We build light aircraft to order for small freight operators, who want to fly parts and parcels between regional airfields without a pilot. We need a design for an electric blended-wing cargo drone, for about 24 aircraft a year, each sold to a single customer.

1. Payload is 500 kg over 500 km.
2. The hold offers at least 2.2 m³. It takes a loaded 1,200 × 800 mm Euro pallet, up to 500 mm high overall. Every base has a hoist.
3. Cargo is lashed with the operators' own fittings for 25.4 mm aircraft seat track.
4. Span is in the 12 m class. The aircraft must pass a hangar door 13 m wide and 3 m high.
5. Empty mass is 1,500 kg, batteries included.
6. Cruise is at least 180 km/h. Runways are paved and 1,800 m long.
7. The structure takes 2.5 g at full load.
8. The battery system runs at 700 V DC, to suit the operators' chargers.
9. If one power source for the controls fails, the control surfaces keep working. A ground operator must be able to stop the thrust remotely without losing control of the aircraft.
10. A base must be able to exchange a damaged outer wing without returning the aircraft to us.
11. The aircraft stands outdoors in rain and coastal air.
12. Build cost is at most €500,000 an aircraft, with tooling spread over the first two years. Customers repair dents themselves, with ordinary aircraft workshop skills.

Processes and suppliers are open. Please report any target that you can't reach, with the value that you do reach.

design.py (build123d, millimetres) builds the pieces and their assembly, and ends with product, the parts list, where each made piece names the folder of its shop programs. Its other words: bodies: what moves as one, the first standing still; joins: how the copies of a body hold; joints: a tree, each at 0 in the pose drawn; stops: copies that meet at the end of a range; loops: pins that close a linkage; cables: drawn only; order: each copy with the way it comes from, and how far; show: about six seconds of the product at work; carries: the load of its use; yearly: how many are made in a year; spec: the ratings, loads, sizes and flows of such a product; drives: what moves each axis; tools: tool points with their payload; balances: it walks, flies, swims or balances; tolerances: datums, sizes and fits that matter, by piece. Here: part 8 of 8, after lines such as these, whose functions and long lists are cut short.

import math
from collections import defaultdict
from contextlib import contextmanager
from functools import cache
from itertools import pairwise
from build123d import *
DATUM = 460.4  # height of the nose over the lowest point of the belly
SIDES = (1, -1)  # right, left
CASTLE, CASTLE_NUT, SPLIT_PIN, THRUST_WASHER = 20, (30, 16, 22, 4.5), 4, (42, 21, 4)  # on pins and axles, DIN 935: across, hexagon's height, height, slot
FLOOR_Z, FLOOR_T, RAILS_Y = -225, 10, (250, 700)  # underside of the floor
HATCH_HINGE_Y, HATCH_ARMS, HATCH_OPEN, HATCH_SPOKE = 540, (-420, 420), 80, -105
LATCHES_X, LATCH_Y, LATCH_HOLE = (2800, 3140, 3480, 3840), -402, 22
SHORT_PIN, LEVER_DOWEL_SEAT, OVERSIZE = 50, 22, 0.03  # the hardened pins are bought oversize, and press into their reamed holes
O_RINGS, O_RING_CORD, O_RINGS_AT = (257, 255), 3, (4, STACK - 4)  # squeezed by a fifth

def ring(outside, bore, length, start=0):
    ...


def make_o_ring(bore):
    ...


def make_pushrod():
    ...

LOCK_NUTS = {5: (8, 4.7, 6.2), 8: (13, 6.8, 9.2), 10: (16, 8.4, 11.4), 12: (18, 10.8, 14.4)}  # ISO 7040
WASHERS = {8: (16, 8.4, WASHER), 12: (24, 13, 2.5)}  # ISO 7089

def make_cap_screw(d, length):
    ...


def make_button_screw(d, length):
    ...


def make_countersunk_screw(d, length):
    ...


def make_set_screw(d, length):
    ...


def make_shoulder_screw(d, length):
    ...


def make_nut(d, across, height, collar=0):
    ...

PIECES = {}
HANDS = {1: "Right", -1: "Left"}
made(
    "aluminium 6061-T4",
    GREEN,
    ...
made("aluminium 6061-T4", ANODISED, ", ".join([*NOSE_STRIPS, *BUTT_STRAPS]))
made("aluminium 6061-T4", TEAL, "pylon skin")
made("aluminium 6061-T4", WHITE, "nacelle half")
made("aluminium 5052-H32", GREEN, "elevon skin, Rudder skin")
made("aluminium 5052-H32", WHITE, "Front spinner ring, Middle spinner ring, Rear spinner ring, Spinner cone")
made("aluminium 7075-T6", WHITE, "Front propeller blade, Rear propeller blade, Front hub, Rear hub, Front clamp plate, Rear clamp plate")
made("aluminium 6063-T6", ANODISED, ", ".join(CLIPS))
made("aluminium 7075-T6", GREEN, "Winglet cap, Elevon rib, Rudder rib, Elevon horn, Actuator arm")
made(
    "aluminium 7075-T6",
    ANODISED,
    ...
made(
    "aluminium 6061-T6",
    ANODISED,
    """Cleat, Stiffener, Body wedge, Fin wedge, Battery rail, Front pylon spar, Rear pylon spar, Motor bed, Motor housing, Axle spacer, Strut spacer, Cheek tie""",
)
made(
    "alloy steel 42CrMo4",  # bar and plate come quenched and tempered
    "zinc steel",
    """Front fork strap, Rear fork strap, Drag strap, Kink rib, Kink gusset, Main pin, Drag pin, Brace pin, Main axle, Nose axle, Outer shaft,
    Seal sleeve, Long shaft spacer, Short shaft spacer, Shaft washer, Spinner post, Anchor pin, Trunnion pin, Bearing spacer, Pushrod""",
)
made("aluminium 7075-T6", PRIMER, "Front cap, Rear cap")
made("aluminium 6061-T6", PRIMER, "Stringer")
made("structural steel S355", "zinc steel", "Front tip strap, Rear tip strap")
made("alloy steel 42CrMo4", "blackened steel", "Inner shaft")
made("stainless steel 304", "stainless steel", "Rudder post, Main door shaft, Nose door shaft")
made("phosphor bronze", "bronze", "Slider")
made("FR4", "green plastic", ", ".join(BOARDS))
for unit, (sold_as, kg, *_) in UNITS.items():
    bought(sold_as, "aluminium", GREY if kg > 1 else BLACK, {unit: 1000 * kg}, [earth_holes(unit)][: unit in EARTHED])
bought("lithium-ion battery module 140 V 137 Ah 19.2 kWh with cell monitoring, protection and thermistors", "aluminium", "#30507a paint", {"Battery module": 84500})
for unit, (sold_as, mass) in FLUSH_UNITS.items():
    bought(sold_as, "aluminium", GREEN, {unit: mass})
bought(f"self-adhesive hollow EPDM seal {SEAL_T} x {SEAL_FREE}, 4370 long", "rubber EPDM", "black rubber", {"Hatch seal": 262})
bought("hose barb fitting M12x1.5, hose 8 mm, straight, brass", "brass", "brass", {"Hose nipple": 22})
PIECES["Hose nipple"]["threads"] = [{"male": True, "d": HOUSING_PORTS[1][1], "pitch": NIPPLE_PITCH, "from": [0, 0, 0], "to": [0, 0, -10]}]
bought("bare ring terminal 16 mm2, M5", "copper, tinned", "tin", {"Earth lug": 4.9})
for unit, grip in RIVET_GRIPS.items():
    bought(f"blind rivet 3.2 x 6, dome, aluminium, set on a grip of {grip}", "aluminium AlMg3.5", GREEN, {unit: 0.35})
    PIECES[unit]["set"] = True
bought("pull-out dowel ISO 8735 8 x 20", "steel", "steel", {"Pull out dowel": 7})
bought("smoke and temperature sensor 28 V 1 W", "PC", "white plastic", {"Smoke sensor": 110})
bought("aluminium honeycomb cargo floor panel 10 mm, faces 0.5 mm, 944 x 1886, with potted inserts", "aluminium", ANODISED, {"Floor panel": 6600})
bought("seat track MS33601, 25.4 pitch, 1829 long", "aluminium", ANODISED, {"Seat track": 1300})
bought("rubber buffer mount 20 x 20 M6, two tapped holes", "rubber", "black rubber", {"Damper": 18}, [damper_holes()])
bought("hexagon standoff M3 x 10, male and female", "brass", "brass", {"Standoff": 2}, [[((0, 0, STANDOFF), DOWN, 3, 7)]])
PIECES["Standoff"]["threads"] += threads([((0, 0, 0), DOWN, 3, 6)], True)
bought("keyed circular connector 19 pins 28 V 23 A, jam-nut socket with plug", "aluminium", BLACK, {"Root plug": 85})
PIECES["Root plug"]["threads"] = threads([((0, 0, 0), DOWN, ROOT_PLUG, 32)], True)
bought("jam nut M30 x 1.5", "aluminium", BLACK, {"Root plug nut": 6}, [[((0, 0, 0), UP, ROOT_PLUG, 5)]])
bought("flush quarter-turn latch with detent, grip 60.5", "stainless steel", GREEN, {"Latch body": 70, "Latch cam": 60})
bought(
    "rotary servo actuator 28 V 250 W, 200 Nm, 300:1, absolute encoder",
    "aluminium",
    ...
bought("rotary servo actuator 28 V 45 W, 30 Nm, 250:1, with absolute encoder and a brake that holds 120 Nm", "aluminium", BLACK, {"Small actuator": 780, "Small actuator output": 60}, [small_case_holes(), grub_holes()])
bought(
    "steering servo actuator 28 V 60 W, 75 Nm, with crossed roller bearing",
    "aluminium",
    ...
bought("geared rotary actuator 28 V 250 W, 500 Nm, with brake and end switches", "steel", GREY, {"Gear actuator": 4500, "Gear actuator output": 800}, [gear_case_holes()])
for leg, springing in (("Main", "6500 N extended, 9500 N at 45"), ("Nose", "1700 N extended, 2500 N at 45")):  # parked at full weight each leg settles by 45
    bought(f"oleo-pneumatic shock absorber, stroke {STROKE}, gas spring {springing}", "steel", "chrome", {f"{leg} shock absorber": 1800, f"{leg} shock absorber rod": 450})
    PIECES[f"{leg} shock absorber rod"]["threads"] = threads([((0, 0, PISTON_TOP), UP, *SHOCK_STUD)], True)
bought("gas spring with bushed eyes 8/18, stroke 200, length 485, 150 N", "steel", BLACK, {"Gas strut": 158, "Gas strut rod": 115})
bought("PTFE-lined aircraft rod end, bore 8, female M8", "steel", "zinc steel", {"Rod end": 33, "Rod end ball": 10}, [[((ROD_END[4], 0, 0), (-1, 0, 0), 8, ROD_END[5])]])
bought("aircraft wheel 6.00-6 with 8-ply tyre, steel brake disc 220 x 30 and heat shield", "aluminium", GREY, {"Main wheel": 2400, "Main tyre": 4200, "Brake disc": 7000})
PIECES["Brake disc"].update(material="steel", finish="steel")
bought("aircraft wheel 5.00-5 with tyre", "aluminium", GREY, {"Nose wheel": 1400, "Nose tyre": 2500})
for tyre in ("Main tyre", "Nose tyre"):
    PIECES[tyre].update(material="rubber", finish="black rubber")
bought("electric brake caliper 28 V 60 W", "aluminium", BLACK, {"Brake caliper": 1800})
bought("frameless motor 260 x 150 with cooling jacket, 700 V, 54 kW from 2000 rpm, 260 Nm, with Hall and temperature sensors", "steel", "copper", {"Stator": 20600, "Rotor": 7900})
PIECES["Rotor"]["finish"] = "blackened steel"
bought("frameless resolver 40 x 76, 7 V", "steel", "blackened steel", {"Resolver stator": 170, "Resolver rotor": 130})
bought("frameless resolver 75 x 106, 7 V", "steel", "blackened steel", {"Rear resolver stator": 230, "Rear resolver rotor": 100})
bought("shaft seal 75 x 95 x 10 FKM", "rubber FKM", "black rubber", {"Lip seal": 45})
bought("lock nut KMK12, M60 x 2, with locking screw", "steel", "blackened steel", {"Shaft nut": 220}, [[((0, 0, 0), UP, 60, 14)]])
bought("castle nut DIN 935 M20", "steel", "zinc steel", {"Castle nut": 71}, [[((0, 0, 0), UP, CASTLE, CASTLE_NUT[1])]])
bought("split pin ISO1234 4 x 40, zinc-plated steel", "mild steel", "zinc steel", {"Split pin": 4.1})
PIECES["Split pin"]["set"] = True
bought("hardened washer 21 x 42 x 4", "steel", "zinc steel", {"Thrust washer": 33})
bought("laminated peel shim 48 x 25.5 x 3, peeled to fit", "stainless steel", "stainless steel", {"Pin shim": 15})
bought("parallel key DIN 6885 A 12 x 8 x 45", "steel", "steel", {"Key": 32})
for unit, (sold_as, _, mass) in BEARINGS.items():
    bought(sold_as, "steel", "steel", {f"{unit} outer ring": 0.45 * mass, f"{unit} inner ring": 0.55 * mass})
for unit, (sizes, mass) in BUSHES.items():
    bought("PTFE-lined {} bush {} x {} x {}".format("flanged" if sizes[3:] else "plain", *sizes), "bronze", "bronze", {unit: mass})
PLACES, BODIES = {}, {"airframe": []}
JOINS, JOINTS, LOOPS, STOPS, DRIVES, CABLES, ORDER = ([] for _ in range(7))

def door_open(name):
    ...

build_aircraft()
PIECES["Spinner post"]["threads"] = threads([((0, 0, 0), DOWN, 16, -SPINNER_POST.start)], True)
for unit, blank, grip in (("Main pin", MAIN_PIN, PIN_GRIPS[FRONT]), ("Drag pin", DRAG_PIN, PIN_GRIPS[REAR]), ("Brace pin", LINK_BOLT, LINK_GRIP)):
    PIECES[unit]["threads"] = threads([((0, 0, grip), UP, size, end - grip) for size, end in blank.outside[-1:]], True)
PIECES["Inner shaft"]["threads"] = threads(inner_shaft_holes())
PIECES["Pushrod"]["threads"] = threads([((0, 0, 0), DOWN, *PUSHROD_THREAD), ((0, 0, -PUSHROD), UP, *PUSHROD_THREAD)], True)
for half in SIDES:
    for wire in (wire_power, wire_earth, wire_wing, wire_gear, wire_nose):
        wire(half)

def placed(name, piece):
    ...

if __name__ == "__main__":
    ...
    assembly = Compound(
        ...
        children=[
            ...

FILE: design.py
            *placed("Countersunk screw M6x25", make_countersunk_screw(6, 25)),  # Countersunk screw M6x25
            *placed("Cap screw M5x10", make_cap_screw(5, 10)),  # Cap screw M5x10
            *placed("Cap screw M3x6", make_cap_screw(3, 6)),  # Cap screw M3x6
            *placed("Cap screw M6x10", make_cap_screw(6, 10)),  # Cap screw M6x10
            *placed("Cap screw M6x12", make_cap_screw(6, 12)),  # Cap screw M6x12
            *placed("Hardened pin 16x120", ring(16 + OVERSIZE, 0, 120)),  # Hardened pin 16x120
            *placed("Hardened pin 16x90", ring(16 + OVERSIZE, 0, 90)),  # Hardened pin 16x90
            *placed("Cap screw M8x30", make_cap_screw(8, 30)),  # Cap screw M8x30
            *placed("Hardened pin 10x40", ring(10 + OVERSIZE, 0, 40)),  # Hardened pin 10x40
            *placed("Cap screw M6x20", make_cap_screw(6, 20)),  # Cap screw M6x20
            *placed("Set screw M6x8", make_set_screw(6, 8)),  # Set screw M6x8
            *placed("Hardened pin 16x50", ring(16 + OVERSIZE, 0, 50)),  # Hardened pin 16x50
            *placed("Cap screw M10x50", make_cap_screw(10, 50)),  # Cap screw M10x50
            *placed("Washer M8", ring(*WASHERS[8])),  # Washer M8
            *placed("Shoulder screw 8x10", make_shoulder_screw(8, 10)),  # Shoulder screw 8x10
            *placed("Shoulder screw 8x30", make_shoulder_screw(8, 30)),  # Shoulder screw 8x30
            *placed("Shoulder screw 8x20", make_shoulder_screw(8, 20)),  # Shoulder screw 8x20
            *placed("Cap screw M10x80", make_cap_screw(10, 80)),  # Cap screw M10x80
            *placed("O-ring 257x3", make_o_ring(O_RINGS[0])),  # O-ring 257x3
            *placed("O-ring 255x3", make_o_ring(O_RINGS[1])),  # O-ring 255x3
            *placed("Cap screw M5x35", make_cap_screw(5, 35)),  # Cap screw M5x35
            *placed("Cap screw M5x25", make_cap_screw(5, 25)),  # Cap screw M5x25
            *placed("Cap screw M8x20", make_cap_screw(8, 20)),  # Cap screw M8x20
            *placed("Threaded rod M8x510", ring(8, 0, 510, -510)),  # Threaded rod M8x510
            *placed("Lock nut M8", make_nut(8, *LOCK_NUTS[8])),  # Lock nut M8
            *placed("Lock nut M5", make_nut(5, *LOCK_NUTS[5])),  # Lock nut M5
            *placed("Countersunk screw M8x35", make_countersunk_screw(8, 35)),  # Countersunk screw M8x35
            *placed("Button screw M5x6", make_button_screw(5, 6)),  # Button screw M5x6
            *placed("Pushrod", make_pushrod()),  # Pushrod
            *placed("Thin nut M8", make_nut(8, 13, 4)),  # Thin nut M8
            *placed("Cap screw M5x16", make_cap_screw(5, 16)),  # Cap screw M5x16
            *placed("Thrust washer", ring(*THRUST_WASHER)),  # Thrust washer
            *placed("Button screw M4x10", make_button_screw(4, 10)),  # Button screw M4x10
            *placed("Cap screw M10x20", make_cap_screw(10, 20)),  # Cap screw M10x20
            *placed("Cap screw M8x80", make_cap_screw(8, 80)),  # Cap screw M8x80
            *placed("Shoulder screw 16x50", make_shoulder_screw(16, 50)),  # Shoulder screw 16x50
        ]
    )

GEAR_DOWN = {f"{name} gear": -90 for name in ("nose", "right", "left")}
DOORS_OPEN = {joint["name"]: door_open(joint["name"]) for joint in JOINTS if joint["name"].endswith("door")}
WHEEL_DOORS_SHUT = {name: 0 for name in DOORS_OPEN if "wheel" in name}  # they shut again behind the wheels
UNLATCHED = {f"latch {k + 1}": 90 for k in range(len(LATCHES_X))}


def flying(turns, pitch=0, roll=0, yaw=0):
    """Elevons together for pitch and apart for roll."""
    elevons = {f"{HANDS[hand].lower()} {part} elevon": pitch + hand * roll for hand in SIDES for part in ("inner", "outer")}
    return {"front propeller": 360 * turns, "rear propeller": 360 * turns, "right rudder": yaw, "left rudder": -yaw, **elevons}


product = {
    "name": "Electric blended-wing cargo drone",
    "yearly": 24,
    "pieces": PIECES,
    "bodies": BODIES,
    "joins": JOINS,
    "joints": JOINTS,
    "loops": LOOPS,
    "stops": STOPS,
    "drives": DRIVES,
    "cables": CABLES,
    "order": ORDER,
    "tolerances": {
        "together": [
            ["Trunnion", "Gear lever"],
            *([f"{end} fork strap", name] for end in ("Front", "Rear") for name in ("Front tongue", "Front spar")),
            *([f"{end} hub", f"{end} clamp plate"] for end in ("Front", "Rear")),
        ]
    },
    "balances": True,
    "tools": [{"on": "Seat track-1", "at": [3300, 0, DATUM], "payload_kg": 500}],
    "carries": [{"on": [f"Seat track-{k + 1}" for k in range(2 * len(RAILS_Y))], "newtons": 4900}],
    "show": [
        {"move": flying(2, roll=20, yaw=20), "seconds": 1, "steady": True},
        {"move": {**flying(4, roll=-20, yaw=-20), **DOORS_OPEN}, "seconds": 1, "steady": True},
        {"move": {**flying(7, pitch=-20), **GEAR_DOWN}, "seconds": 1.5, "steady": True},
        {"move": {**flying(8), "steering": 25, **WHEEL_DOORS_SHUT, **UNLATCHED}, "seconds": 1},
        {"move": {"cargo hatch": HATCH_OPEN, "steering": 0}, "seconds": 1.5},
    ],
    "spec": {"grams": 1500000, "volts": 700},
}
